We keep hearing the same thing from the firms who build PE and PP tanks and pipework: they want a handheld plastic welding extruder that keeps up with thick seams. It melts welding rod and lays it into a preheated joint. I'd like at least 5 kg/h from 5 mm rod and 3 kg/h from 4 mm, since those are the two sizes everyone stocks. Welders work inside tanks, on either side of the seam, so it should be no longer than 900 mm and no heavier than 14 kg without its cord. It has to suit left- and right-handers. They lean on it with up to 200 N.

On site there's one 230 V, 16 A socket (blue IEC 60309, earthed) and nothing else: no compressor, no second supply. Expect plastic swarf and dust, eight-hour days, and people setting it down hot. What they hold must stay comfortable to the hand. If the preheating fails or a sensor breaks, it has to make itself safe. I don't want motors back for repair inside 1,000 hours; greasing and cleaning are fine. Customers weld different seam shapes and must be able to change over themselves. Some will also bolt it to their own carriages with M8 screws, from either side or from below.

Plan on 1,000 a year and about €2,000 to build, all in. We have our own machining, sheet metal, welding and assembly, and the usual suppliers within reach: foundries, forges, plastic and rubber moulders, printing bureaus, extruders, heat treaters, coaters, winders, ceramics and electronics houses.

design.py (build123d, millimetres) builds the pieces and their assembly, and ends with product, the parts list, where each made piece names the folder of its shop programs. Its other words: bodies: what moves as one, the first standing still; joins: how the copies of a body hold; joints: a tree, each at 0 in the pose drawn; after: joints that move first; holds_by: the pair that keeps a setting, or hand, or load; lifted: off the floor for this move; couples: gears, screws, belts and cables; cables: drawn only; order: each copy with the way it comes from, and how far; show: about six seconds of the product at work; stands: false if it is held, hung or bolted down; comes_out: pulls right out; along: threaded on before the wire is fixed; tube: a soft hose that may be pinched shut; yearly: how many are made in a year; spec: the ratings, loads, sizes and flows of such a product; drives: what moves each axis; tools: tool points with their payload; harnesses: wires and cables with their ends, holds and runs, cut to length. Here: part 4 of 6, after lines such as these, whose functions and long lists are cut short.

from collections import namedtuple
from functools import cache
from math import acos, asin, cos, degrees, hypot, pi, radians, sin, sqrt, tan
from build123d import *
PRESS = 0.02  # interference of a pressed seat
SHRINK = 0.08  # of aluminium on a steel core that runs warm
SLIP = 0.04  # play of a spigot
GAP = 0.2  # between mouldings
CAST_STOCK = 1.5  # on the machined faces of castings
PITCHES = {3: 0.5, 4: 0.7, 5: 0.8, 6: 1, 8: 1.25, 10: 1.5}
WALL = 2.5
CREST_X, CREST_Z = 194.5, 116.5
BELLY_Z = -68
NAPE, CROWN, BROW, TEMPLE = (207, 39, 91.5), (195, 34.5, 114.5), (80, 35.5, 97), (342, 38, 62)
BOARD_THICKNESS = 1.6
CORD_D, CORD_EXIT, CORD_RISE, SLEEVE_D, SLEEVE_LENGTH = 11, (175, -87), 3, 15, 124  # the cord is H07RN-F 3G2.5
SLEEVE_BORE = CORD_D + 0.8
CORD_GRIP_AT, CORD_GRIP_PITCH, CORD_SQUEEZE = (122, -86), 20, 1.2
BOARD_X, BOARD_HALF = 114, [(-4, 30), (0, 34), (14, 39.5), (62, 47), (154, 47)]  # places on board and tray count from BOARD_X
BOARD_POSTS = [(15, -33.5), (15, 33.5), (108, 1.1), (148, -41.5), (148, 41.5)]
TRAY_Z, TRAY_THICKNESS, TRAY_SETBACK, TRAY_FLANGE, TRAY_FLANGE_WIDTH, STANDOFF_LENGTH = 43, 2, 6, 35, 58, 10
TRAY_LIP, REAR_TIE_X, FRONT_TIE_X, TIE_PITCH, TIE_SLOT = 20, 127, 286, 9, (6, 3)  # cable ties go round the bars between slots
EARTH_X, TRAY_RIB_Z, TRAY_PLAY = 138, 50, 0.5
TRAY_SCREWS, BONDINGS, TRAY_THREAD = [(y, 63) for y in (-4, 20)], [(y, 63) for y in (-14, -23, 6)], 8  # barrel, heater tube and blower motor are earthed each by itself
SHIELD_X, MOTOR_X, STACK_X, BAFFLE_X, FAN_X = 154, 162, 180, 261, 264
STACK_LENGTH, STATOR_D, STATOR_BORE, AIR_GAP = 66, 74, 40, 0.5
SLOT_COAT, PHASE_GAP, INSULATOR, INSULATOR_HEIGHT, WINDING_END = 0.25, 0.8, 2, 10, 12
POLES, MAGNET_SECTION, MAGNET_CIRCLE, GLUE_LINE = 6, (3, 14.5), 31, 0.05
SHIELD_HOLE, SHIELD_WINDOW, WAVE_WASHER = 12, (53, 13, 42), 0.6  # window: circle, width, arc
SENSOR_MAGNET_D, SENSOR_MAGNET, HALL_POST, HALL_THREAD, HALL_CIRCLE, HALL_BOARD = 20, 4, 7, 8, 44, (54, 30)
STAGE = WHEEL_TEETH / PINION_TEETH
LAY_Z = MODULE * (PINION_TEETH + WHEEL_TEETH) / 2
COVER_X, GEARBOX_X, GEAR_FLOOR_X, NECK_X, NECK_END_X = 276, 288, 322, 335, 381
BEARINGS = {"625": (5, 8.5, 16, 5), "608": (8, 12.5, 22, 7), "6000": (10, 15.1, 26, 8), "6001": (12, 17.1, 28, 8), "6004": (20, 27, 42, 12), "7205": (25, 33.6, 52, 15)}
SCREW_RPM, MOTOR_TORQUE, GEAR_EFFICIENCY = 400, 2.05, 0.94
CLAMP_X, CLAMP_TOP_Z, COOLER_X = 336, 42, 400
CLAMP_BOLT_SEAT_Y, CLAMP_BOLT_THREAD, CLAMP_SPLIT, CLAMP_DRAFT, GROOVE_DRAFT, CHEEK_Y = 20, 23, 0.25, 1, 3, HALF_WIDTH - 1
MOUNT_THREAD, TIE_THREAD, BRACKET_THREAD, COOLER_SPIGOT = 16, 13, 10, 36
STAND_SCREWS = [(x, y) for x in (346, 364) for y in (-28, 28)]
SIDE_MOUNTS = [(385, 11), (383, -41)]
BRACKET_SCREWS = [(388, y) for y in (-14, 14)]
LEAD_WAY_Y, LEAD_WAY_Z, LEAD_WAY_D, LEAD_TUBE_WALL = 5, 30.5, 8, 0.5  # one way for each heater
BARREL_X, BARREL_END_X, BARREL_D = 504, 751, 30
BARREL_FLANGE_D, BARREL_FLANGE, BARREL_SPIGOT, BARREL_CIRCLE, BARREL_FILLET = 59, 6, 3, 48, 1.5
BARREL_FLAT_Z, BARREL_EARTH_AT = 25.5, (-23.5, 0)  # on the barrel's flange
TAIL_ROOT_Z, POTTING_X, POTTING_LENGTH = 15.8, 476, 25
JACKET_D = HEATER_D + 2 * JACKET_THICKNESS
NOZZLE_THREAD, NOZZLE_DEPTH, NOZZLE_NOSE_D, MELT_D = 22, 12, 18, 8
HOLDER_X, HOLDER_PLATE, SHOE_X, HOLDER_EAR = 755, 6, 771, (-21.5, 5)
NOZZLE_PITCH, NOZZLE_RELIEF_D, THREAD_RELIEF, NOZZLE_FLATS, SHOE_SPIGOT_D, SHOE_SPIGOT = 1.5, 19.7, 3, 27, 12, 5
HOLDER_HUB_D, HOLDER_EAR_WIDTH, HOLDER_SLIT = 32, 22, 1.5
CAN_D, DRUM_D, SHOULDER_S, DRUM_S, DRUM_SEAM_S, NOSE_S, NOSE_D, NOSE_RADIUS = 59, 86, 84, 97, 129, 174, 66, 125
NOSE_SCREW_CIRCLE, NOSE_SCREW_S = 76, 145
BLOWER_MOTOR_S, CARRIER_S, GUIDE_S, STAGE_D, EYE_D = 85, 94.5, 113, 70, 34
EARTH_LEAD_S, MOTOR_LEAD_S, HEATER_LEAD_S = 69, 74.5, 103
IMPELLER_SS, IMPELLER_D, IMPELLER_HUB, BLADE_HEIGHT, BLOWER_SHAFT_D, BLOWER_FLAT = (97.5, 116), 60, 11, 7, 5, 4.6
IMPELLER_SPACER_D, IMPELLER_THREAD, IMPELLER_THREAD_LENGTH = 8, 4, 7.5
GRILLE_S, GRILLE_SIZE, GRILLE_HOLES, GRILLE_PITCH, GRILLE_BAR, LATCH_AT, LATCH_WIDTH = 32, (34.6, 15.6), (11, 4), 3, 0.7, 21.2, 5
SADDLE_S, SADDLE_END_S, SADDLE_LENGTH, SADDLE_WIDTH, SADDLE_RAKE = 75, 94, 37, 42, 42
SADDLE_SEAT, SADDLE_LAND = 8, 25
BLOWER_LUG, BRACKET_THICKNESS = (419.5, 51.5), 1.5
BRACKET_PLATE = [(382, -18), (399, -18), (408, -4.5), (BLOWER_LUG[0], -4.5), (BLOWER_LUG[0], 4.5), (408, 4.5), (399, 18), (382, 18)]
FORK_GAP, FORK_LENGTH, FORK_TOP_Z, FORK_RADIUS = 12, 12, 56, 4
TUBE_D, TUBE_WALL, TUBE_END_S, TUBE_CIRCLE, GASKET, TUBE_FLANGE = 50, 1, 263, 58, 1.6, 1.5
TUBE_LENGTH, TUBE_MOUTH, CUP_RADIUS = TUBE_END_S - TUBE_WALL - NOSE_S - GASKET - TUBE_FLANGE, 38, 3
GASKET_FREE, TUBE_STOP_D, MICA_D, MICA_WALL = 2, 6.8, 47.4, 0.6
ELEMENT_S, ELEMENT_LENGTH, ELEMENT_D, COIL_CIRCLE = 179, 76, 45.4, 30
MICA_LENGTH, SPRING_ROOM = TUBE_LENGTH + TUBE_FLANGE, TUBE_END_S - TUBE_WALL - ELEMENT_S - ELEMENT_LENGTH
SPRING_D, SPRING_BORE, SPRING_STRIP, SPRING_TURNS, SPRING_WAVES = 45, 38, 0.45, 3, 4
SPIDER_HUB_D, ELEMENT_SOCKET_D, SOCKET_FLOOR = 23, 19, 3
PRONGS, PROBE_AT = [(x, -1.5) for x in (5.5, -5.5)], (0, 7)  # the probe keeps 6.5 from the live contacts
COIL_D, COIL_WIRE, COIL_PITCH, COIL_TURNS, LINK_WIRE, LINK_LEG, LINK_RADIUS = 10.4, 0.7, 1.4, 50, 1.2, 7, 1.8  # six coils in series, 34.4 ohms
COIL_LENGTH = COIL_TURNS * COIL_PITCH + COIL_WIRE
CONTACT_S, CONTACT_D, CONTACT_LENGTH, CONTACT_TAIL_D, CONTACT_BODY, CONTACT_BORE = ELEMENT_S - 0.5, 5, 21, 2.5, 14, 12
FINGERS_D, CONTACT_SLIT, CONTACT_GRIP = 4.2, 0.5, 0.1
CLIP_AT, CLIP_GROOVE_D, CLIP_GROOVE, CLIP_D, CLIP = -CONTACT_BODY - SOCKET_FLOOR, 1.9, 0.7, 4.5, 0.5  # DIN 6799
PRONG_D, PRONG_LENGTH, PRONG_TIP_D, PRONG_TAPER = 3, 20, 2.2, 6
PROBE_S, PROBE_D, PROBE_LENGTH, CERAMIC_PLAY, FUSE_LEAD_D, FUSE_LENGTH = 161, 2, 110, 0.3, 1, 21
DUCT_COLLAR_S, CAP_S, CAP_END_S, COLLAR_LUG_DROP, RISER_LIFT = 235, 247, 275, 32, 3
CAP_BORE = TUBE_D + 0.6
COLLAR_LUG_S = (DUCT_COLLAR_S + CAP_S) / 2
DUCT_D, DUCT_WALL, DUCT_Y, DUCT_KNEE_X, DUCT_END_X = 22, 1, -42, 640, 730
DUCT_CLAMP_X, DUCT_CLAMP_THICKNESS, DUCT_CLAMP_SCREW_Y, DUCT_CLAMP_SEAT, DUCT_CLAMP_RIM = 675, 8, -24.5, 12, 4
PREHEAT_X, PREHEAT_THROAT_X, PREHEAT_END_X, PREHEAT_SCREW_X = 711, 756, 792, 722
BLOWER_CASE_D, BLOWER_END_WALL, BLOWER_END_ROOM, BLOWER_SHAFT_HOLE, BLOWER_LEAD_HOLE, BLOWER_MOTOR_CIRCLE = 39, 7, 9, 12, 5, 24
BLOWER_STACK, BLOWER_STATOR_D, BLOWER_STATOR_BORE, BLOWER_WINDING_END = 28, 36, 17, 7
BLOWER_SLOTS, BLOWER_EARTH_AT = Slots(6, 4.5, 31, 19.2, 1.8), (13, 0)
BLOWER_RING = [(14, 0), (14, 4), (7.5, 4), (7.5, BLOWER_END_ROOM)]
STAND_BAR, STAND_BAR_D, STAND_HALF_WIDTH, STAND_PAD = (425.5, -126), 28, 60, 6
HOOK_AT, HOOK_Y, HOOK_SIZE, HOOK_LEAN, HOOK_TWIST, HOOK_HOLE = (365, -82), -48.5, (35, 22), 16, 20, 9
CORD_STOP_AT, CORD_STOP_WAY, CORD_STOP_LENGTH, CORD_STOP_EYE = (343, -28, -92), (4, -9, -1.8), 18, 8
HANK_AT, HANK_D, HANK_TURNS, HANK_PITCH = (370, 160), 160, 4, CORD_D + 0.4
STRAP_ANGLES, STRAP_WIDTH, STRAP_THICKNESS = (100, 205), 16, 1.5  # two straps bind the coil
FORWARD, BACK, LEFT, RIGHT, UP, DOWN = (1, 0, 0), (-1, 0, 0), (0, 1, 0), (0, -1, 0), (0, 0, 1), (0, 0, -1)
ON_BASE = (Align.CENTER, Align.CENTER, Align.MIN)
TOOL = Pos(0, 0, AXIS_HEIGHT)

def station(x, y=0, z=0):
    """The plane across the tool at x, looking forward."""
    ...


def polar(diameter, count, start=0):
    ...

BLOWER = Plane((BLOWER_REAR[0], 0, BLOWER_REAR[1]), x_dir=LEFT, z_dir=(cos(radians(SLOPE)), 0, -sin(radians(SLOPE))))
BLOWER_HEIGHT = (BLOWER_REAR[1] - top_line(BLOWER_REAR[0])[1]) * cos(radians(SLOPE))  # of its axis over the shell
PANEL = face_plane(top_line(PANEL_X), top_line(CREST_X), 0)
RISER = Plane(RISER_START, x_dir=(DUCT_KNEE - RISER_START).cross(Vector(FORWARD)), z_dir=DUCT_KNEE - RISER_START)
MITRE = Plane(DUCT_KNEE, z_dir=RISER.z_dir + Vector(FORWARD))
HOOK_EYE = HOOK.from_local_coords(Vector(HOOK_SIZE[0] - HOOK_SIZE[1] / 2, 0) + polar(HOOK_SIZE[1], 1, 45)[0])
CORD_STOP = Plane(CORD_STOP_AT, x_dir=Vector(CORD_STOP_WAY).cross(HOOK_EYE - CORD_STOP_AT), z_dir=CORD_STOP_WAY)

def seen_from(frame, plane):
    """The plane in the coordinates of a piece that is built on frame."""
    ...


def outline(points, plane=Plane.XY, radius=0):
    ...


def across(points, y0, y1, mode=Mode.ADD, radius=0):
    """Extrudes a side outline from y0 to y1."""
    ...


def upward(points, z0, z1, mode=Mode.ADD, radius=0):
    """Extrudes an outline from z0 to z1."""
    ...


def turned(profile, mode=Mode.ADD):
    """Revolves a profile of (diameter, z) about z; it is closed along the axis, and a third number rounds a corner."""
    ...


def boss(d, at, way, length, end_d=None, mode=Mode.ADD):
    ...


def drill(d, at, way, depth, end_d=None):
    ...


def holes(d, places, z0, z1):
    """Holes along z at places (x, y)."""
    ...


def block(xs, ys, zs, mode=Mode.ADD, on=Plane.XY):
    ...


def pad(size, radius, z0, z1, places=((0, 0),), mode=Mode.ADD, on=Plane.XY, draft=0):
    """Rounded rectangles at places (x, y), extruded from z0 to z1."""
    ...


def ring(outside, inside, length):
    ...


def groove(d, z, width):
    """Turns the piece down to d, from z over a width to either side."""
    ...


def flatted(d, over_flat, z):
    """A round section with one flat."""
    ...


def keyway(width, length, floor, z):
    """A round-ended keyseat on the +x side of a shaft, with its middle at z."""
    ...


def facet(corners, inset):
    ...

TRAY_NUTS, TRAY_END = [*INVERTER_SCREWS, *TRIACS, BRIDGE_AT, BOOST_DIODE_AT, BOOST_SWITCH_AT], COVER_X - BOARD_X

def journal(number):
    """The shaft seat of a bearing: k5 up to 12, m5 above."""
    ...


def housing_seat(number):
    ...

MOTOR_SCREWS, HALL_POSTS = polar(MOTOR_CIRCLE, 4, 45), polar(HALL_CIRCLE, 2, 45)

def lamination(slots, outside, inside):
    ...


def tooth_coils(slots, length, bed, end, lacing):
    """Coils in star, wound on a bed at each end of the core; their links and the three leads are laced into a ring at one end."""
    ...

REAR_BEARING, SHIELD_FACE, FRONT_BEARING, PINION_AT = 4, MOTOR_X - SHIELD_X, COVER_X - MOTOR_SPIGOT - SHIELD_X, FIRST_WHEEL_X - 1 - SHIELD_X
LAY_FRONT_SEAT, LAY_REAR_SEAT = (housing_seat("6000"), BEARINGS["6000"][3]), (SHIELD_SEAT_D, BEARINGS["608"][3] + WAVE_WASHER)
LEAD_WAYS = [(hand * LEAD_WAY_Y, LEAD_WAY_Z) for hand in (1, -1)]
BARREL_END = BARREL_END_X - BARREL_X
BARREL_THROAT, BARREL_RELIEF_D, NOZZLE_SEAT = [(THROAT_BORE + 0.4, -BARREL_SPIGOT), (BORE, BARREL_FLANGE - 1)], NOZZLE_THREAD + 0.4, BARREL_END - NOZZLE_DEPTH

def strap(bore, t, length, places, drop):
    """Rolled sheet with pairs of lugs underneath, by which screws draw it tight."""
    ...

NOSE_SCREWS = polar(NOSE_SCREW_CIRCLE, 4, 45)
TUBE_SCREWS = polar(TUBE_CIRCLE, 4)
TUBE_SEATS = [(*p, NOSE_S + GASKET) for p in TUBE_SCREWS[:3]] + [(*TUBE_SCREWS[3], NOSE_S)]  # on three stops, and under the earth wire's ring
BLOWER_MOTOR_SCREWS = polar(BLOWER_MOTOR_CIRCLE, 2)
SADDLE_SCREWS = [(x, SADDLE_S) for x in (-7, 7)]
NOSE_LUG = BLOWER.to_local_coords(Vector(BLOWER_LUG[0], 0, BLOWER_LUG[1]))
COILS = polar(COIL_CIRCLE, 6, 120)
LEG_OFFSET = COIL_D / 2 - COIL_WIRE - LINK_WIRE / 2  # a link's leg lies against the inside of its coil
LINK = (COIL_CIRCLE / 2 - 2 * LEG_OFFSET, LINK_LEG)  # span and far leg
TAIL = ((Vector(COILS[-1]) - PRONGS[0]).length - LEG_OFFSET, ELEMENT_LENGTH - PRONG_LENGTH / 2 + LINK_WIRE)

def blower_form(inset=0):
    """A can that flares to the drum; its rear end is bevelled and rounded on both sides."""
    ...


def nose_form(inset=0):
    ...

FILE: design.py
def make_blower_nose():
    with BuildPart() as part:
        add(nose_form())
        with BuildPart(mode=Mode.SUBTRACT):
            add(nose_form(WALL))
            groove(42, NOSE_S, -3)
        with BuildPart():
            for x, y in NOSE_SCREWS:
                boss(9.6, (x, y, DRUM_SEAM_S), UP, NOSE_S - DRUM_SEAM_S, 10.6)
            for x, y in TUBE_SCREWS:
                boss(8, (x, y, NOSE_S - 9), UP, 7, 8.3)
            add(nose_form(1), mode=Mode.INTERSECT)
        # A spider holds the element's socket
        boss(SPIDER_HUB_D, (0, 0, NOSE_S - 8), UP, 8, SPIDER_HUB_D + 0.3)
        for angle in (-45, 45):
            block((-22, 22), (-1, 1), (NOSE_S - 3, NOSE_S), on=Plane.XY.rotated((0, 0, angle)))
        extrude(flatted(ELEMENT_SOCKET_D + 0.5, ELEMENT_SOCKET_D - 0.5, NOSE_S - 8).rotate(Axis.Z, -90), 8, mode=Mode.SUBTRACT)
        cheek = [(FORK_GAP / 2, NOSE_LUG.Y - 4.5), (FORK_GAP / 2, 2 - DRUM_D / 2), (3, 2 - DRUM_D / 2), (3, NOSE_LUG.Y + 3.5)]
        lug = [*cheek, *((-x, y) for x, y in cheek[::-1])]
        extrude(outline(lug, Plane.XY.offset(DRUM_SEAM_S)), NOSE_LUG.Z + 4.5 - DRUM_SEAM_S, taper=0.6)
        drill(4.1, (-6, NOSE_LUG.Y, NOSE_LUG.Z), (1, 0, 0), 12, 4.4)
        for x, y in NOSE_SCREWS:
            drill(3.4, (x, y, DRUM_SEAM_S), UP, NOSE_SCREW_S - DRUM_SEAM_S, 3.1)
        with BuildSketch(Plane.XY.offset(NOSE_SCREW_S)):
            for x, y in NOSE_SCREWS:
                SlotCenterPoint((1.1 * x, 1.1 * y), (x, y), 6.2)
        extrude(amount=NOSE_S - NOSE_SCREW_S, taper=-1, mode=Mode.SUBTRACT)
        for x, y in TUBE_SCREWS[:3]:  # the tube's flange is screwed down on these stops
            boss(TUBE_STOP_D, (x, y, NOSE_S), UP, GASKET, TUBE_STOP_D - 0.1)
        for mouth in TUBE_SEATS:
            drill(4, mouth, DOWN, 7.5)
    return part.part


def make_blower_saddle():
    """Cradles the blower; its hollow neck, shut in by the shells, passes the wires."""
    floor = -BLOWER_HEIGHT
    on = Plane((0, floor, SADDLE_S), x_dir=(1, 0, 0), z_dir=(0, 1, 0))
    with BuildPart() as part:
        with BuildSketch(on):
            with Locations((0, SADDLE_S - SADDLE_END_S + SADDLE_LENGTH / 2)):
                RectangleRounded(SADDLE_WIDTH, SADDLE_LENGTH, 6)
        extrude(amount=24, taper=2)
        pad((24, 22), 2, -4, 0, on=on)
        pad((30, 26), 2, -6, -3.3, on=on)
        pad((6.6, 17), 2, -6, 24, mode=Mode.SUBTRACT, on=on, draft=1)
        pad((21, 18), 2, -6, SADDLE_SEAT, mode=Mode.SUBTRACT, on=on, draft=1)
        pocket = [(1.2, 11.3), (10.5, 11.3), (12.8, 9), (12.8, -9), (10.5, -11.3), (1.2, -11.3), (1.2, -16), (15.5, -16), (18, -13.5), (18, 12.2), (15, 15.2), (1.2, 15.2)]
        for hand in (-1, 1):
            extrude(outline([(hand * x, y) for x, y in pocket], on.offset(WALL), 0.8), 24, taper=-1.5, mode=Mode.SUBTRACT)
        add(blower_form(), mode=Mode.SUBTRACT)
        split(bisect_by=Plane((0, floor, SADDLE_END_S), z_dir=(0, tan(radians(SADDLE_RAKE)), 1)).offset(3), keep=Keep.BOTTOM)
        for x, z in SADDLE_SCREWS:
            drill(3.4, (x, floor, z), (0, 1, 0), 24)
    return part.part


def make_blower_bracket():
    """A channel on the clamp's top; its two ears take the lug of the blower."""
    t, (x, z) = BRACKET_THICKNESS, BLOWER_LUG
    with BuildPart() as part:
        with BuildSketch(station(x, 0, CLAMP_TOP_Z + 15)):
            RectangleRounded(FORK_GAP + 2 * t, 30, 2 * t)
            RectangleRounded(FORK_GAP, 30 - 2 * t, t, mode=Mode.SUBTRACT)
        extrude(amount=FORK_LENGTH, both=True)
        pad((FORK_LENGTH, 30), FORK_RADIUS, -FORK_GAP, FORK_GAP, [(x, FORK_TOP_Z - 15)], Mode.INTERSECT, Plane.XZ)
        upward(BRACKET_PLATE, CLAMP_TOP_Z, CLAMP_TOP_Z + t)
        holes(4.5, BRACKET_SCREWS, CLAMP_TOP_Z, CLAMP_TOP_Z + t)
        drill(4.2, (x, -10, z), LEFT, 20)
    return part.part


# The blower's motor, from its front face: bearing, room for the winding's end, stack, room, shield
BLOWER_STACK_FRONT = -BLOWER_END_WALL - BLOWER_END_ROOM
BLOWER_STACK_REAR = BLOWER_STACK_FRONT - BLOWER_STACK
BLOWER_SHIELD, BLOWER_BEARING, BLOWER_CASE_BORE = BLOWER_STACK_REAR - BLOWER_END_ROOM, BEARINGS["625"][3], BLOWER_STATOR_D - SHRINK
BLOWER_CASE_END = BLOWER_SHIELD - BLOWER_BEARING
BLOWER_CASE_INSIDE = [(BLOWER_STATOR_D + 1, BLOWER_CASE_END), (BLOWER_CASE_BORE, BLOWER_CASE_END + 0.5), (BLOWER_CASE_BORE, BLOWER_STACK_FRONT),
                      (BLOWER_STATOR_D - 1, BLOWER_STACK_FRONT), (BLOWER_STATOR_D - 1, -BLOWER_END_WALL)]
BLOWER_SHIELD_OUTSIDE = [(BLOWER_STATOR_D - 1, 0), (BLOWER_STATOR_D, 0.5), (BLOWER_STATOR_D, BLOWER_BEARING), (BLOWER_CASE_D, BLOWER_BEARING), (BLOWER_CASE_D, BLOWER_END_WALL)]
BLOWER_FLAT_SPAN = (IMPELLER_SS[0] - 2 - BLOWER_MOTOR_S, IMPELLER_SS[1] + IMPELLER_HUB - 2.5 - BLOWER_MOTOR_S)
BLOWER_SHAFT_END = BLOWER_FLAT_SPAN[1] + 1.5 + IMPELLER_THREAD_LENGTH
BLOWER_SHAFT_NOSE = [(IMPELLER_THREAD, BLOWER_FLAT_SPAN[1] + 0.5, 0.6), (IMPELLER_THREAD, BLOWER_SHAFT_END - 0.5), (IMPELLER_THREAD - 1, BLOWER_SHAFT_END)]
IMPELLER_SPACER = (IMPELLER_SPACER_D, BLOWER_SHAFT_D + 0.1, IMPELLER_SS[1] - IMPELLER_SS[0] - IMPELLER_HUB)
IMPELLER_SLEEVE = (*IMPELLER_SPACER[:2], IMPELLER_SS[0] - BLOWER_MOTOR_S + BLOWER_END_WALL - BLOWER_BEARING)

def blower_bearing_seat(z):
    """The seat of a 625, from its mouth at z."""
    d = housing_seat("625")
    return [(d + 0.6, z), (d, z + 0.3), (d, z + BLOWER_BEARING)]


def make_blower_motor_case():
    """Closed against dust; the blower's air cools it from outside."""
    with BuildPart() as part:
        add(ring(BLOWER_CASE_D, BLOWER_SHAFT_HOLE, BLOWER_CASE_END))
        turned([*BLOWER_CASE_INSIDE, *blower_bearing_seat(-BLOWER_END_WALL)], Mode.SUBTRACT)
        holes(3, BLOWER_MOTOR_SCREWS, -BLOWER_END_WALL, 0)
        drill(BLOWER_LEAD_HOLE, (0, 0, MOTOR_LEAD_S - BLOWER_MOTOR_S), (0, -1, 0), BLOWER_CASE_D)
    return part.part


def make_blower_motor_shield():
    """The rear bearing is bonded in it under preload; an M4 screw in it earths the motor."""
    with BuildPart() as part:
        turned(BLOWER_SHIELD_OUTSIDE)
        turned([(d + SLIP, z) for d, z in blower_bearing_seat(0)], Mode.SUBTRACT)
        holes(BLOWER_SHAFT_HOLE, [(0, 0)], 0, BLOWER_END_WALL)
        holes(4, [BLOWER_EARTH_AT], 0, BLOWER_END_WALL)
    return part.part


def make_blower_stator():
    with BuildPart() as part:
        extrude(lamination(BLOWER_SLOTS, BLOWER_STATOR_D, BLOWER_STATOR_BORE), BLOWER_STACK)
    return part.part


def make_blower_winding():
    return tooth_coils(BLOWER_SLOTS, BLOWER_STACK, 0, BLOWER_WINDING_END, 3)


def make_blower_magnet():
    return ring(BLOWER_STATOR_BORE - 2 * AIR_GAP, BLOWER_SHAFT_D + 2 * GLUE_LINE, BLOWER_STACK)


def make_blower_ring():
    """Spaces a bearing from the magnet, and is drilled to balance the rotor."""
    with BuildPart() as part:
        turned(BLOWER_RING)
        holes(BLOWER_SHAFT_D - PRESS, [(0, 0)], 0, BLOWER_END_ROOM)
    return part.part


def make_blower_motor_shaft():
    """A flat drives the two impellers, and a nut draws them, with spacer and sleeve, against the front bearing."""
    d = journal("625")
    with BuildPart() as part:
        turned([(d - 1, BLOWER_CASE_END), (d, BLOWER_CASE_END + 0.5), (d, BLOWER_FLAT_SPAN[1]), *BLOWER_SHAFT_NOSE])
        block((BLOWER_FLAT - BLOWER_SHAFT_D / 2, d), (-d, d), (BLOWER_FLAT_SPAN[0], BLOWER_SHAFT_END), Mode.SUBTRACT)
    return part.part


def make_impeller_spacer():
    return ring(*IMPELLER_SPACER)


def make_impeller_sleeve():
    return ring(*IMPELLER_SLEEVE)


def make_lead_grommet():
    d = BLOWER_LEAD_HOLE
    with BuildPart() as part:
        turned([(d + 0.6, -3.3), (d + 1.6, -2.4), (d, -2.4), (d, 0), (d + 3, 0), (d + 3, 1.2, 0.8)])
        holes(3.6, [(0, 0)], -4, 2)
    return part.part


def stage_cup(length):
    """The casing of one blower stage, with its eye at z = 0; two ribs straddle a screw post."""
    with BuildPart() as part:
        turned([(STAGE_D - 0.6, 0), (STAGE_D, length)])
        for hand in (-1, 1):
            rib = [(x, hand * y) for x, y in ((33, 3.2), (38, 3.2), (38, 5), (33, 5))]
            extrude(outline(rib, Plane.XY.rotated((0, 0, 45)).offset(length)), 4 - length, taper=0.6)
        turned([(EYE_D, 0), (EYE_D, 2), (STAGE_D - 4.2, 2, 1), (STAGE_D - 3.6, length)], Mode.SUBTRACT)
    return part.part


def make_blower_carrier():
    """First stage's casing; four legs hold the motor behind its eye."""
    seat = BLOWER_MOTOR_S - CARRIER_S
    with BuildPart() as part:
        add(stage_cup(GUIDE_S - CARRIER_S))
        turned([(31, seat), (31, seat + 2.5)])
        for k in range(4):
            way = Plane.XY.rotated((0, 0, 45 + 90 * k))
            loft([outline([(r0, -half), (r1, -half), (r1, half), (r0, half)], way.offset(z)) for z, r0, r1, half in ((seat, 13, 19, 1.1), (0, 16.8, 22, 1.35))], ruled=True)
        holes(9, [(0, 0)], seat, 0)
        holes(3.4, BLOWER_MOTOR_SCREWS, seat, 0)
    return part.part


def make_blower_guide():
    """Second stage's casing; vanes on its back lead the air inward to its eye."""
    with BuildPart() as part:
        add(stage_cup(DRUM_SEAM_S - GUIDE_S))
        with BuildSketch():
            with PolarLocations(25, 8):
                Rectangle(15, 1.4, rotation=-30)
        extrude(amount=-5.5, taper=1)
    return part.part


def make_impeller():
    back = BLADE_HEIGHT + 1.5
    with BuildPart() as part:
        turned([(9.6, 0), (10, BLADE_HEIGHT), (IMPELLER_D, BLADE_HEIGHT), (IMPELLER_D, back), (10, back), (9.8, IMPELLER_HUB)])
        with BuildSketch(Plane.XY.offset(BLADE_HEIGHT)):
            with PolarLocations(21.5, 9):
                Rectangle(17, 1.2, rotation=-35)
        extrude(amount=-BLADE_HEIGHT, taper=1)
        extrude(flatted(BLOWER_SHAFT_D + 0.1, BLOWER_FLAT + 0.1, 0), IMPELLER_HUB, mode=Mode.SUBTRACT)
    return part.part


def make_element_socket():
    """Its flange rests on the spider; each contact floats in a pocket, whose floor takes the push of the prong."""
    face, floor = ELEMENT_S - NOSE_S, CONTACT_S - CONTACT_BODY - NOSE_S
    back = floor - SOCKET_FLOOR
    with BuildPart() as part:
        extrude(flatted(ELEMENT_SOCKET_D, ELEMENT_SOCKET_D - 1, back).rotate(Axis.Z, -90), -back)
        Cylinder((SPIDER_HUB_D - 1) / 2, face, align=ON_BASE)
        holes(CONTACT_D + CERAMIC_PLAY, PRONGS, floor, face)
        holes(CONTACT_TAIL_D + CERAMIC_PLAY, PRONGS, back, floor)
        holes(PROBE_D + CERAMIC_PLAY, [PROBE_AT], back, face)
    return part.part


def make_socket_contact():
    """The prong spreads its two fingers, which stand free in the pocket; a collar and a clip hold it on the pocket's floor."""
    bore = PRONG_D - CONTACT_GRIP
    with BuildPart() as part:
        turned([(CONTACT_TAIL_D, -CONTACT_LENGTH), (CONTACT_TAIL_D, -CONTACT_BODY), (CONTACT_D, -CONTACT_BODY), (CONTACT_D, -CONTACT_BORE), (FINGERS_D, -CONTACT_BORE), (FINGERS_D, 0)])
        groove(CLIP_GROOVE_D, CLIP_AT, -CLIP_GROOVE)
        turned([(0, -CONTACT_BORE - 0.3 * PRONG_D), (bore, -CONTACT_BORE), (bore, 0)], Mode.SUBTRACT)
        block((-CONTACT_D, CONTACT_D), (-CONTACT_SLIT / 2, CONTACT_SLIT / 2), (-CONTACT_BORE, 0), Mode.SUBTRACT)
    return part.part


def make_contact_clip():
    with BuildPart() as part:
        add(ring(CLIP_D, CLIP_GROOVE_D, CLIP))
        block((-0.8, 0.8), (0, CLIP_D), (0, CLIP), Mode.SUBTRACT)
    return part.part


def make_element_spring():
    """Squeezed from 10 to 7, it presses with 45 N and takes up the core's fired length and the hot tube's growth."""
    turn = (SPRING_ROOM + 0.1) / SPRING_TURNS
    rise, steps = (turn + 0.1 - SPRING_STRIP) / 2, 8 * SPRING_WAVES
    rims = [Edge.make_spline([(x, y, rise * (1 - sin(k * pi / 4))) for k, (x, y) in enumerate(polar(d, steps))], periodic=True) for d in (SPRING_BORE, SPRING_D)]
    wave = Solid.extrude(Face.make_surface_from_curves(*rims), (0, 0, SPRING_STRIP))
    with BuildPart() as part:
        for k in range(SPRING_TURNS):
            add(Pos(0, 0, k * turn) * Rot(0, 0, k * 180 / SPRING_WAVES) * wave)
    return part.part


def make_element_prong():
    half = PRONG_LENGTH / 2
    with BuildPart() as part:
        turned([(PRONG_TIP_D, -half), (PRONG_D, PRONG_TAPER - half), (PRONG_D, half)])
    return part.part


def make_element_core():
    """Plugs into the socket, and a spring under the tube's lip holds it there."""
    with BuildPart() as part:
        Cylinder(ELEMENT_D / 2, ELEMENT_LENGTH, align=ON_BASE)
        for d, places in ((COIL_D, COILS), (PRONG_D, PRONGS), (PROBE_D + CERAMIC_PLAY, [PROBE_AT])):
            holes(d + CERAMIC_PLAY, places, 0, ELEMENT_LENGTH)
    return part.part


def make_element_coil():
    return ring(COIL_D, COIL_D - 2 * COIL_WIRE, COIL_LENGTH)


def staple(span, far_leg):
    with BuildPart() as part:
        with BuildLine() as path:
            FilletPolyline((0, 0, -LINK_LEG), (0, 0, 0), (span, 0, 0), (span, 0, -far_leg), radius=LINK_RADIUS)
        with BuildSketch(Plane.XY.offset(-LINK_LEG)):
            Circle(LINK_WIRE / 2)
        sweep(path=path.line)
    return part.part


def staple_plane(coil, toward, front):
    """The place of a link that leaves a coil over the front or the rear face of the core."""
    way = (Vector(toward) - coil).normalized()
    s = ELEMENT_S + (ELEMENT_LENGTH + LINK_WIRE if front else -LINK_WIRE)
    return Plane(Vector(*coil, s) + way * LEG_OFFSET, x_dir=way, z_dir=UP if front else DOWN)


def make_coil_link():
    """Joins two neighbouring coils."""
    return staple(*LINK)


def make_coil_tail():
    """Runs from an end coil back through the core to its prong."""
    return staple(*TAIL)


def make_air_probe():
    """The controller's junction lies at its tip, in the hot air; the limiter's lies 12 behind it, just ahead of the core, which heats it when the air fails."""
    with BuildPart() as part:
        turned([(PROBE_D, 0), (PROBE_D, PROBE_LENGTH)])
    return part.part


def make_air_fuse():
    """Backs up the limiter: it lies behind the element, and opens when the air fails and the heat soaks back."""
    with BuildPart() as part:
        turned([(FUSE_LEAD_D, -CONTACT_TAIL_D / 2), (FUSE_LEAD_D, 5), (4, 5), (4, 13.5), (2.4, 16), (FUSE_LEAD_D, 16), (FUSE_LEAD_D, FUSE_LENGTH)])
    return part.part


def make_mica_sleeve():
    return ring(MICA_D, MICA_D - 2 * MICA_WALL, MICA_LENGTH)


def make_tube_gasket():
    """Silicone of 30 Shore A, squeezed by a fifth."""
    with BuildPart() as part:
        add(ring(NOSE_D - 2, 43, GASKET_FREE))
        with BuildSketch():  # notches for the nose's stops, and for the earth wire's ring and its washer
            for x, y in TUBE_SCREWS[:3]:
                SlotCenterPoint((1.2 * x, 1.2 * y), (x, y), TUBE_STOP_D + GAP)
            SlotCenterPoint((0, -20), TUBE_SCREWS[3], 6.4)
        extrude(amount=GASKET_FREE, mode=Mode.SUBTRACT)
    return part.part


def make_tube_flange():
    with BuildPart() as part:
        add(ring(NOSE_D - 2, TUBE_D - 2 * TUBE_WALL, TUBE_FLANGE))
        holes(3.4, TUBE_SCREWS, 0, TUBE_FLANGE)
    return part.part


def make_duct_cap():
    length = CAP_END_S - CAP_S
    with BuildPart() as part:
        for t, mode in ((0, Mode.ADD), (TUBE_WALL, Mode.SUBTRACT)):
            with BuildPart(mode=mode) as form:
                Cylinder(CAP_BORE / 2 + TUBE_WALL - t, length - t, align=ON_BASE)
                fillet(form.edges().sort_by(Axis.Z)[-1], CUP_RADIUS - t)
        holes(DUCT_D - 2 * DUCT_WALL, [(0, RISER_LIFT)], 0, length)
    return part.part


def make_heater_tube():
    return ring(TUBE_D, TUBE_D - 2 * TUBE_WALL, TUBE_LENGTH)


def make_tube_lip():
    """Seats the element's spring."""
    return ring(TUBE_D, TUBE_MOUTH, TUBE_WALL)


def make_duct_collar():
    """Its upper half is welded to the cap's rim."""
    return strap(TUBE_D, TUBE_WALL, CAP_S - DUCT_COLLAR_S, [COLLAR_LUG_S - DUCT_COLLAR_S], COLLAR_LUG_DROP)


def make_duct_riser():
    with BuildPart() as part:
        add(ring(DUCT_D, DUCT_D - 2 * DUCT_WALL, 150).moved(Pos(0, 0, -20)))
        split(bisect_by=seen_from(RISER, BLOWER.offset(CAP_END_S)), keep=Keep.TOP)
        split(bisect_by=seen_from(RISER, MITRE), keep=Keep.BOTTOM)
    return part.part


def make_duct_pipe():
    with BuildPart() as part:
        add(ring(DUCT_D, DUCT_D - 2 * DUCT_WALL, DUCT_END_X - DUCT_KNEE_X + 20).moved(Pos(0, 0, -20)))
        split(bisect_by=seen_from(station(DUCT_KNEE_X, DUCT_Y), MITRE), keep=Keep.TOP)
    return part.part


def make_duct_clamp():
    """One of two like jaws that tie the duct to the barrel's jacket."""
    with BuildPart() as part:
        with BuildSketch():
            Circle(JACKET_D / 2 + DUCT_CLAMP_RIM)
            with Locations((DUCT_Y, 0)):
                Circle(DUCT_D / 2 + DUCT_CLAMP_RIM)
            with Locations((DUCT_Y / 2, 0)):
                Rectangle(-DUCT_Y, 2 * DUCT_CLAMP_SEAT)
            Circle(JACKET_D / 2, mode=Mode.SUBTRACT)
            with Locations((DUCT_Y, 0)):
                Circle(DUCT_D / 2, mode=Mode.SUBTRACT)
            split(bisect_by=Plane.XZ.offset(-0.5), keep=Keep.BOTTOM)
        extrude(amount=DUCT_CLAMP_THICKNESS / 2, both=True)
        drill(3.4, (DUCT_CLAMP_SCREW_Y, 0, 0), (0, 1, 0), DUCT_CLAMP_SEAT)
    return part.part


def preheat_loft(radius, throat, mouth):
    """Round on the duct, then oval; throat and mouth are (offset to the left, half width, half height)."""
    sections = []
    for x, (aside, wide, high) in zip((PREHEAT_X, DUCT_END_X + 2, PREHEAT_THROAT_X, PREHEAT_END_X), [(0, radius, radius)] * 2 + [throat, mouth]):
        with BuildSketch(Plane((aside, 0, x - PREHEAT_X))) as section:
            Ellipse(high, wide, rotation=90)
        sections.append(section.sketch)
    with BuildPart() as part:
        loft(sections, ruled=True)
    return part.part


def preheat_passage(grown=0):
    return preheat_loft(DUCT_D / 2 + 0.1 + grown, (3.5, 5.4 + grown, 10.2 + grown), (3.5, 5.6 + grown, 15 + grown))


def preheat_notch():
    end = PREHEAT_END_X - PREHEAT_X
    return outline([(-10, end + 0.5), (0, end - 8), (10, end + 0.5)], Plane.YZ)


def preheat_casting():
    """Flattens to an upright slot beside the shoe."""
    with BuildPart() as part:
        add(preheat_loft(DUCT_D / 2 + 1.6, (3.5, 7, 12), (3.5, 7.1, 16.5)))
        boss(9, (0, 1 - DUCT_D / 2, PREHEAT_SCREW_X - PREHEAT_X), (0, -1, 0), 6)
        fillet([edge for face in part.faces() for wire in face.inner_wires() for edge in wire.edges()], 0.8)
        add(preheat_passage(), mode=Mode.SUBTRACT)
        extrude(preheat_notch(), 15, both=True, mode=Mode.SUBTRACT)
    return part.part


def make_preheat_nozzle():
    with BuildPart() as part:
        add(preheat_casting())
        drill(4, (0, 0, PREHEAT_SCREW_X - PREHEAT_X), (0, -1, 0), 20)
    return part.part


# Stand and cord

def stand_arm():
    x, _ = STAND_BAR
    top, under, outer = BELLY_Z + CAST_STOCK, BELLY_Z - STAND_PAD, STAND_HALF_WIDTH
    with BuildPart() as part:
        across([(338, top), (371, top), (395, -100), (x, -115), (x - 6, -131), (374, -106), (338, under)], 0, outer)
        front = [(20, top), (45, top), (outer, -102), (outer, -145), (outer - 8, -145), (outer - 8, -104), (39.5, under), (20, under)]
        extrude(outline(front, station(330)), 120, dir=FORWARD, mode=Mode.INTERSECT)
    return part.part


def stand_casting():
    """Stand and carrying handle: two cranked arms and a round bar."""
    x, z = STAND_BAR
    with BuildPart() as part:
        add(stand_arm())
        fillet(part.edges().filter_by(Axis.X).sort_by_distance((355, 39.5, BELLY_Z - STAND_PAD))[0], 3)
        boss(STAND_BAR_D, (x, 0, z), LEFT, STAND_HALF_WIDTH)
        fillet([edge for edge in part.edges().filter_by(Axis.Y) if edge.center().X > 400 and edge.length < 9], 6)
        mirror(about=Plane.XZ)
    return part.part


def make_stand():
    with BuildPart() as part:
        add(stand_casting())
        split(bisect_by=Plane.XY.offset(BELLY_Z), keep=Keep.BOTTOM)
        holes(9, STAND_SCREWS, BELLY_Z - STAND_PAD, BELLY_Z)
        drill(HOOK_HOLE, (HOOK_AT[0], -38, HOOK_AT[1]), RIGHT, 30)
    return part.part


def make_cord_sleeve():
    with BuildPart() as part:
        turned([(SLEEVE_D, -21), (SLEEVE_D, -17), (SLEEVE_D + 3, -17), (SLEEVE_D + 3, -13), (SLEEVE_D, -13), (SLEEVE_D, 10), (SLEEVE_D - 0.6, SLEEVE_LENGTH)])
        holes(SLEEVE_BORE, [(0, 0)], -21, SLEEVE_LENGTH)
    return part.part


def make_cord_grip():
    with BuildPart() as part:
        pad((7, CORD_GRIP_PITCH + 6), 2, 0, 3)
        pad((7, CORD_D + 3), 0.5, 3, 7.5, draft=1)
        drill(CORD_D, (-4, 0, -CORD_SQUEEZE), (1, 0, 0), 8)
        holes(3.2, polar(CORD_GRIP_PITCH, 2, 90), 0, 3)
    return part.part


def make_cord_hook():
    r, end = HOOK_SIZE[1] / 2, HOOK_SIZE[0]
    with BuildPart() as part:
        with BuildLine() as path:
            ThreePointArc((r, -r), (0, 0), (r, r))
            Line((r, r), (end - r, r))
            ThreePointArc((end - r, r), (end, 0), (end - r, -r))
        with BuildSketch(Plane(path.line @ 0, z_dir=path.line % 0)):
            Circle(1.5)
        sweep()
    return part.part


def make_hook_tongue():
    r, end = HOOK_SIZE[1] / 2, HOOK_SIZE[0]
    with BuildPart() as part:
        block((r, end - r), (-r - 0.3, -r + 0.3), (-1.5, 1.5))
    return part.part


def make_cord_stop():
    """A clip, screwed onto the cord, whose eye hands the pull to the hook."""
    _, drop, reach = CORD_STOP.to_local_coords(HOOK_EYE)
    half = CORD_STOP_LENGTH / 2
    with BuildPart() as part:
        Cylinder(CORD_D / 2 + 2.5, CORD_STOP_LENGTH)
        block((-3, 3), (-14, 0), (-half, half))
        for z in (-half / 2, half / 2):
            boss(5, (-4.5, -10.5, z), (1, 0, 0), 9)
        with BuildSketch(Plane.YZ):
            add(outline([(-7, half), (-14, half), (drop - 5, reach - 2), (drop + 5, reach + 2)]))
            with Locations((drop, reach)):
                Circle(CORD_STOP_EYE / 2 + 2.5)
                Circle(CORD_STOP_EYE / 2, mode=Mode.SUBTRACT)
        extrude(amount=1.5, both=True)
        holes(CORD_D, [(0, 0)], -half, half)
    return part.part


def make_cord_strap():
    stack = HANK_TURNS * HANK_PITCH
    with BuildPart() as part:
        with BuildSketch(), Locations((stack / 2, 0)):
            SlotCenterToCenter(stack, CORD_D + 2 * STRAP_THICKNESS)
            SlotCenterToCenter(stack, CORD_D, mode=Mode.SUBTRACT)
        extrude(amount=STRAP_WIDTH / 2, both=True)
    return part.part


def make_plug():
    """IEC 60309, 2P+E, 16 A, 6 h."""
    with BuildPart() as part:
        turned([(46, 0), (50, 4), (50, 40), (54, 42), (54, 48), (43.5, 48), (43.5, 85)])
        holes(38, [(0, 0)], 48, 85)
        block((-2.5, 2.5), (-24.5, -21), (48, 83))
        block((-8, 8), (24, 31), (38, 46))
        for (x, y), d in zip(polar(17.5, 3, 270), (7, 5, 5)):
            boss(d, (x, y, 48), UP, 35)
    return part.part


def make_plug_cap():
    with BuildPart() as part:
        turned([(26, -36), (32, -34), (46, -12), (46, 0)])
        holes(4, polar(48, 12), -20, 0)
    return part.part


# Standard parts

@cache
def cap_screw(d, length):
    head, key = {3: (5.5, 2.5), 4: (7, 3), 5: (8.5, 4), 6: (10, 5)}[d]
    with BuildPart() as part:
        turned([(0.8 * d, -length), (d, 0.1 * d - length), (d, 0), (head, 0), (head, 0.9 * d), (0.9 * head, d)])
        upward(polar(2 * key / sqrt(3), 6), 0.45 * d, d, Mode.SUBTRACT)
    return part.part


@cache
def button_screw(d, length):
    head, key = {4: (7.6, 2.5), 8: (14, 5)}[d]
    with BuildPart() as part:
        turned([(0.85 * d, -length), (d, 0.08 * d - length), (d, 0), (head, 0), (head, 0.08 * d), (0.9 * head, 0.22 * d), (0.68 * head, 0.42 * d), (0.45 * head, 0.55 * d)])
        upward(polar(2 * key / sqrt(3), 6), 0.2 * d, d, Mode.SUBTRACT)
    return part.part


@cache
def countersunk_screw(d, length):
    with BuildPart() as part:
        turned([(0.8 * d, -length), (d, 0.1 * d - length), (d, -0.62 * d), (2.24 * d, 0)])
        upward(polar(0.77 * d, 6), -0.44 * d, 0, Mode.SUBTRACT)
    return part.part


@cache
def tapping_screw(d, length):
    with BuildPart() as part:
        turned([(0.2 * d, -length), (d, 0.8 * d - length), (d, 0), (1.89 * d, 0), (1.89 * d, 0.48 * d), (1.27 * d, 0.83 * d)])
        block((-0.45 * d, 0.45 * d), (-0.4, 0.4), (0.38 * d, d), Mode.SUBTRACT)
        block((-0.4, 0.4), (-0.45 * d, 0.45 * d), (0.38 * d, d), Mode.SUBTRACT)
    return part.part


@cache
def nut(d):
    flats, height = {3: (5.5, 2.4), 4: (7, 3.2), 5: (8, 4.7), 6: (10, 5.2)}[d]
    with BuildPart() as part:
        upward(polar(2 * flats / sqrt(3), 6), 0, height)
        holes(d, [(0, 0)], 0, height)
    return part.part


@cache
def lock_nut(d):
    collar, height = {3: (5.2, 4), 4: (6.6, 5), 5: (7.5, 6.2)}[d]
    with BuildPart() as part:
        add(nut(d))
        turned([(collar, 0), (collar, height - 0.5), (0.85 * collar, height)])
        holes(d, [(0, 0)], 0, height)
    return part.part


@cache
def threaded_rod(d, length):
    with BuildPart() as part:
        turned([(d - 1.2, -length), (d, 0.6 - length), (d, 0)])
    return part.part


@cache
def dowel(d, length):
    with BuildPart() as part:
        Cylinder(d / 2, length, align=ON_BASE)
        chamfer(part.edges().filter_by(GeomType.CIRCLE), d / 10)
    return part.part


def parallel_key(width, length):
    with BuildPart() as part:
        extrude(keyway(width, length, 0, 0), width)
    return part.part


def inner_ring(number):
    bore, shoulder, _, width = BEARINGS[number]
    return ring(shoulder, bore, width)


def outer_ring(number):
    _, shoulder, outside, width = BEARINGS[number]
    return ring(outside, shoulder + 0.1, width)


def clinch_stud(d, length):
    with BuildPart() as part:
        turned([(d, 0), (d, length - 0.5), (d - 1, length)])
    return part.part


def clinch_nut():
    with BuildPart() as part:
        turned([(4.2, -0.9), (4.2, 0), (6.3, 0), (6.3, 1.5)])
        holes(3, [(0, 0)], -0.9, 1.5)
    return part.part


def insert(d, length):
    with BuildPart() as part:
        turned([(d + 1, -length), (d + 1, 0)])
        holes(d, [(0, 0)], -length, 0)
    return part.part


# Placing

MESH = Rot(0, 0, -90)  # sets tooth against gap in both stages
TRAY = Plane((BOARD_X, 0, TRAY_Z))
HALL = Plane((SHIELD_X - HALL_POST - BOARD_THICKNESS, 0, 0), x_dir=(0, *HALL_POSTS[0]), z_dir=FORWARD)
WAVE_WASHERS = [station(SHIELD_X + REAR_BEARING - WAVE_WASHER), station(GEARBOX_X - LAY_REAR_SEAT[1], 0, LAY_Z)]
THERMISTOR = Plane((STACK_X - WINDING_END, 29.75, 0), x_dir=UP, z_dir=BACK)
BLOWER_MOTOR, TURNED_OVER = BLOWER.offset(BLOWER_MOTOR_S), Rot(0, 180, 0)
AIR_FUSE = Plane(BLOWER.from_local_coords((*PRONGS[0], CONTACT_S - CONTACT_LENGTH - FUSE_LEAD_D / 2)), z_dir=LEFT)
PINCH = Plane((HOLDER_X + HOLDER_EAR[1], HOLDER_EAR[0], -HOLDER_EAR_WIDTH / 2), z_dir=DOWN)
BARREL_FACE = station(BARREL_X + BARREL_FLANGE)
BLOWER_EARTH = Plane(BLOWER_MOTOR.offset(BLOWER_SHIELD).location * TURNED_OVER * Pos(*BLOWER_EARTH_AT, BLOWER_END_WALL))
EARTH_POINTS = [station(BARREL_X + BARREL_FLANGE, *BARREL_EARTH_AT), *(Plane((COVER_X - TRAY_THICKNESS, *p), z_dir=BACK) for p in BONDINGS),
                BLOWER_EARTH, Plane((EARTH_X, 0, TRAY_Z), z_dir=DOWN)]


def on(plane, x=0, y=0, z=0):
    return TOOL * plane.location * Pos(x, y, z)


def seat(point, way, plane=Plane.XY):
    """The place of a screw or nut that bears at point, with its head toward way."""
    return on(plane) * Plane(point, z_dir=way).location


def at(x=0, y=0, z=0, plane=Plane.XY):
    return list(on(plane, x, y, z).position)


def made(name, material, finish, **more):
    return {name: {"folder": name.lower().replace(" ", "_"), "material": material, "finish": finish, **more}}


def bought(name, what, **more):
    return {name: {"bought": what, **more}}


def thread(male, d, pitch, start, end):
    return {"male": male, "d": d, "pitch": pitch, "from": list(start), "to": list(end)}


def mount_threads(hand):
    return [thread(False, 8, PITCHES[8], (x, hand * CHEEK_Y, z), (x, hand * (CHEEK_Y - MOUNT_THREAD), z)) for x, z in SIDE_MOUNTS]


def copies(name, count):
    return [f"{name}-{k + 1}" for k in range(count)]


def put(what, way=None, travel=0, **more):
    step = {"put": [what] if isinstance(what, str) else what, **more}
    return {**step, "from": list(way), "travel": travel} if way else step


def group(name, *steps):
    return {"group": name, "steps": list(steps)}


def rings(name, copy=1):
    return [f"{name} outer-{copy}", f"{name} inner-{copy}"]


def socket(ref, board="Control board-1", **more):
    return {"board": board, "ref": ref, **more}


def wire_end(copy, by, point, out, **more):
    return {"on": copy, "by": by, "at": point, "out": list(out), **more}


def tray_tie(x, bar, d):
    """A tie round a bundle of diameter d: under the tray's rear end or on its lip."""
    return {"tie": "Board tray-1", "at": at(x, bar * TIE_PITCH, TRAY_Z + (TRAY_FLANGE + d / 2 if x > COVER_X else -d / 2)), "along": FORWARD}


def on_wall(x, z, walls):
    """Where a lead lies on the left handle's wall, or on its lap, which is two walls deep."""
    return at(*facet((BROW, CROWN, NAPE), walls * WALL + 1.6).intersect(Axis((x, 0, z), LEFT)))


def wall_tape(z, walls=1):
    """Glass-cloth tape holds a thermocouple lead away from the power stages."""
    return {"by": "tape", "on": "Handle left-1", "at": on_wall(CREST_X - 12, z, walls), "along": FORWARD, "after": "@left shell"}


def screen_end(z, walls=1):
    return {"by": "strip", "at": on_wall(CREST_X - 33, z - 6, walls), "along": (-2, 0, -1)}


def over_gearbox(y):
    """The way of leads from the tray's lip to the front."""
    return [at(306, y, 78), at(330, y, 61), at(343, y, 59), at(356, y, 58.5)]


def behind_board(y):
    """The way of leads from over the control board to under its tray."""
    return [at(116, y, 75), at(105, y, 62), at(108, y, 44)]


def wires(start, end, size, amps, *nets, first=1):
    """Wires of (net, colour) from pin to pin; at the start they begin with pin first."""
    return [[net, f"{start}.{first + k}", f"{end}.{1 + k}", f"{size} {colour}", amps] for k, (net, colour) in enumerate(nets)]


def screened(start, d, nets):
    """A thermocouple lead as far as its screen goes; the last of the nets is the screen's drain wire."""
    return {"kind": f"{len(nets) - 1}x0.08 screened PTFE cable", "d": d, "from": start, "to": "strip",
            "cores": [[net, str(k), str(k), colour, 0] for k, (net, colour) in enumerate(nets, 1)]}

def heater_leads(zone, name, refs, tape_z, runs, ends=(), holds=(), more=()):
    """A barrel heater's own leads: mains, the controller's thermocouple, the limiter's, and their screen."""
    y, z = LEAD_WAYS[zone - 1]
    nets = [(f"J{zone}+", "black"), (f"J{zone}-", "white"), (f"T{zone}+", "red"), (f"T{zone}-", "blue"), ("GND", "grey")]
    return {"name": f"{name} leads", "after": "Blower nut-1",
            "ends": {"mains": socket(refs[0], out=FORWARD), "strip": screen_end(tape_z),
                     "inputs": socket(refs[1], "Display board-1", fitted_in_place=True, keyed=("red housing", "black housing")[zone - 1]),
                     "heater": wire_end(f"{name}-1", "lead", at(POTTING_X, y, z), BACK), **dict(ends)},
            "holds": {"tape": wall_tape(tape_z), "tie": tray_tie(FRONT_TIE_X, y / LEAD_WAY_Y, 5), **dict(holds)},
            "runs": [["strip", 22, "tape"], *runs],
            "cables": [screened("heater", 2.8, nets)],
            "wires": [*wires("strip", "inputs", "AWG28 PTFE", 0, *nets), *wires("heater", "mains", "AWG20 PTFE", 1.7, (f"H{zone}", "brown"), ("N1", "blue"), first=6), *more]}


def through_cooler(y, z):
    """The way of a barrel heater's leads from the tray's lip, down the clamp and along their tube."""
    return [*over_gearbox(1.4 * y), at(372, y, CLAMP_TOP_Z), *(at(x, y, z) for x in (392, 450))]


GREEN, BLACK, STAINLESS = "#4fa85c plastic", "#2b2c2e plastic", "stainless steel 304"
HEATER = "coil heater 230 V 400 W, bore 30 x 115, with two insulated type J thermocouples on a screened lead, potted sleeve 8 x 25"
PUSH_BUTTON = "push button 16 mm, 24 V 1 A, sealed, with return spring"
POTENTIOMETER = "potentiometer 10 k, 16 mm, with nut"
MAIN_SWITCH = "rocker switch, two-pole, 250 V 20 A, 30 x 22"
THRUST_BEARING = "angular contact ball bearing 7205 B, 25 x 52 x 15"
SNAP_HOOK = "snap hook 3 x 40 with leaf-spring tongue"
MAINS_PLUG = "plug IEC 60309 2P+E 230 V 16 A"
AIR, AIR_BACK, AIR_DOWN = list(BLOWER.z_dir), list(-BLOWER.z_dir), list(-BLOWER.y_dir)
BLOWN_AIR = {"of": "air", "bar": 0.04, "in": at(-21, 0, GRILLE_S, BLOWER)}
UNDER_DRUM = (-50, HEATER_LEAD_S - 10, BLOWER)
PANEL_UP, PANEL_DOWN = list(PANEL.z_dir), list(-PANEL.z_dir)
TRAY_INSERTS = [*copies("Standoff", len(BOARD_POSTS)), *copies("Tray nut", len(TRAY_NUTS)), "Earth stud-1"]
POWER_STAGES = [*copies("Inverter", 2), *copies("Triac", 3), "Boost diode-1", "Boost switch-1", "Bridge-1"]
AIR_PROBE_NETS = [("KA+", "green"), ("KA-", "white"), ("T3+", "yellow"), ("T3-", "red"), ("GND", "grey")]
ON_BLOWER_SHAFT = [*copies("Blower ring", 2), *copies("Blower bearing inner", 2)]
SCREW_TORQUE = round(MOTOR_TORQUE * STAGE ** 2 * GEAR_EFFICIENCY)

product = {
    "name": "Handheld plastic welding extruder",
    "yearly": 1000,
    "pieces": {
        **made("Shell left", "PA6-GF30 V0", GREEN),
        **made("Shell right", "PA6-GF30 V0", GREEN),
        **made("Handle left", "PA6-GF30 V0", BLACK),
        **made("Handle right", "PA6-GF30 V0", BLACK),
        **made("Vent mat", "foam", "black foam"),
        **made("Top mat", "foam", "black foam"),
        **made("Rear air seal", "foam", "black foam"),
        **made("Front air seal", "foam", "black foam"),
        **made("Panel", "PC V0", BLACK),
        **made("Key mat", "silicone", "#5c5f61 plastic"),
        **made("Display window", "acrylic", "clear"),
        **made("Display board", "FR4", "green plastic"),
        **made("Control board", "FR4", "green plastic"),
        **made("Board tray", "aluminium 5052-H32", "aluminium"),
        **made("Heat sink", "aluminium 6063-T6", "aluminium"),
        **made("Speed knob", "acetal (POM)", BLACK),
        **made("Motor fan", "PA6-GF30", BLACK),
        **made("Fan baffle", "PA6-GF30 V0", BLACK),
        **made("Motor frame", "aluminium 6063-T6", "aluminium"),
        **made("Motor shield", "aluminium A356", "aluminium"),
        **made("Stator core", "electrical steel M270-35A", "steel"),
        **made("Stator insulator", "PA6-GF30 V0", "white plastic"),
        **made("Motor winding", "copper winding", "copper"),
        **made("Rotor core", "electrical steel M270-35A", "steel"),
        **made("Rotor magnet", "magnet NdFeB", "nickel"),
        **made("Balance ring", "brass C360", "brass"),
        **made("Sensor magnet", "ceramic ferrite magnet", "black ceramic"),
        **made("Hall board", "FR4", "green plastic"),
        **made("Motor shaft", "case-hardening steel 16MnCr5", "steel"),
        **made("Layshaft", "case-hardening steel 16MnCr5", "steel"),
        **made("First wheel", "case-hardening steel 16MnCr5", "steel"),
        **made("Output wheel", "case-hardening steel 16MnCr5", "steel"),
        **made("Output shaft", "case-hardening steel 16MnCr5", "steel"),
        **made("Gear cover", "aluminium A356", "aluminium"),
        **made("Gear housing", "aluminium A356", "aluminium"),
        **made("Clamp left", "aluminium A356", "#2b2c2e paint", threads=mount_threads(1)),
        **made("Clamp right", "aluminium A356", "#2b2c2e paint", threads=mount_threads(-1)),
        **made("Cooling body", "aluminium 6061-T6", "black anodised"),
        **made("Lead tube", "PTFE", "black plastic"),
        **made("Feed sleeve", "tool steel D2", "steel"),
        **made("Throat ring", "stainless steel 303", "stainless steel"),
        **made("Heat break", "mica sheet", "#c9a55c plastic"),
        **made("Extruder screw", "nitriding steel 31CrMoV9", "steel"),
        **made("Barrel", "nitriding steel 31CrMoV9", "steel", threads=[thread(False, NOZZLE_THREAD, NOZZLE_PITCH, (0, 0, BARREL_END), (0, 0, NOZZLE_SEAT))]),
        **made("Heater jacket", STAINLESS, "stainless steel"),
        **made("Jacket ring", "stainless steel 303", "stainless steel"),
        **made("Barrel guard", "aluminium 6061-T6", "nickel"),
        **made("Handle collar", "aluminium A356", "nickel"),
        **made("Side grip", "PA6-GF30", BLACK),
        **made("Melt nozzle", "stainless steel 303", "stainless steel", threads=[thread(True, NOZZLE_THREAD, NOZZLE_PITCH, (0, 0, -3), (0, 0, -NOZZLE_DEPTH))]),
        **made("Shoe holder", "aluminium 6061-T6", "aluminium"),
        **made("Welding shoe", "PTFE", "white plastic"),
        **made("Blower housing", "PA6-GF30 V0", BLACK),
        **made("Blower grille", "PA6 V0", BLACK),
        **made("Blower filter", "foam", "black foam"),
        **made("Blower nose", "PPS-GF40", BLACK),
        **made("Blower saddle", "PA6-GF30 V0", BLACK),
        **made("Blower bracket", STAINLESS, "stainless steel"),
        **made("Blower motor case", "aluminium 6061-T6", "aluminium"),
        **made("Blower motor shield", "aluminium 6061-T6", "aluminium"),
        **made("Blower stator", "electrical steel M270-35A", "steel"),
        **made("Blower winding", "copper winding", "copper"),
        **made("Blower magnet", "magnet NdFeB", "nickel"),
        **made("Blower ring", "brass C360", "brass"),
        **made("Blower motor shaft", "stainless steel 440C", "stainless steel",
               threads=[thread(True, IMPELLER_THREAD, PITCHES[IMPELLER_THREAD], (0, 0, BLOWER_SHAFT_END - IMPELLER_THREAD_LENGTH), (0, 0, BLOWER_SHAFT_END))]),
        **made("Blower carrier", "PA6-GF30 V0", BLACK),
        **made("Blower guide", "PA6-GF30 V0", BLACK),
        **made("Impeller", "PA6-GF30", BLACK),
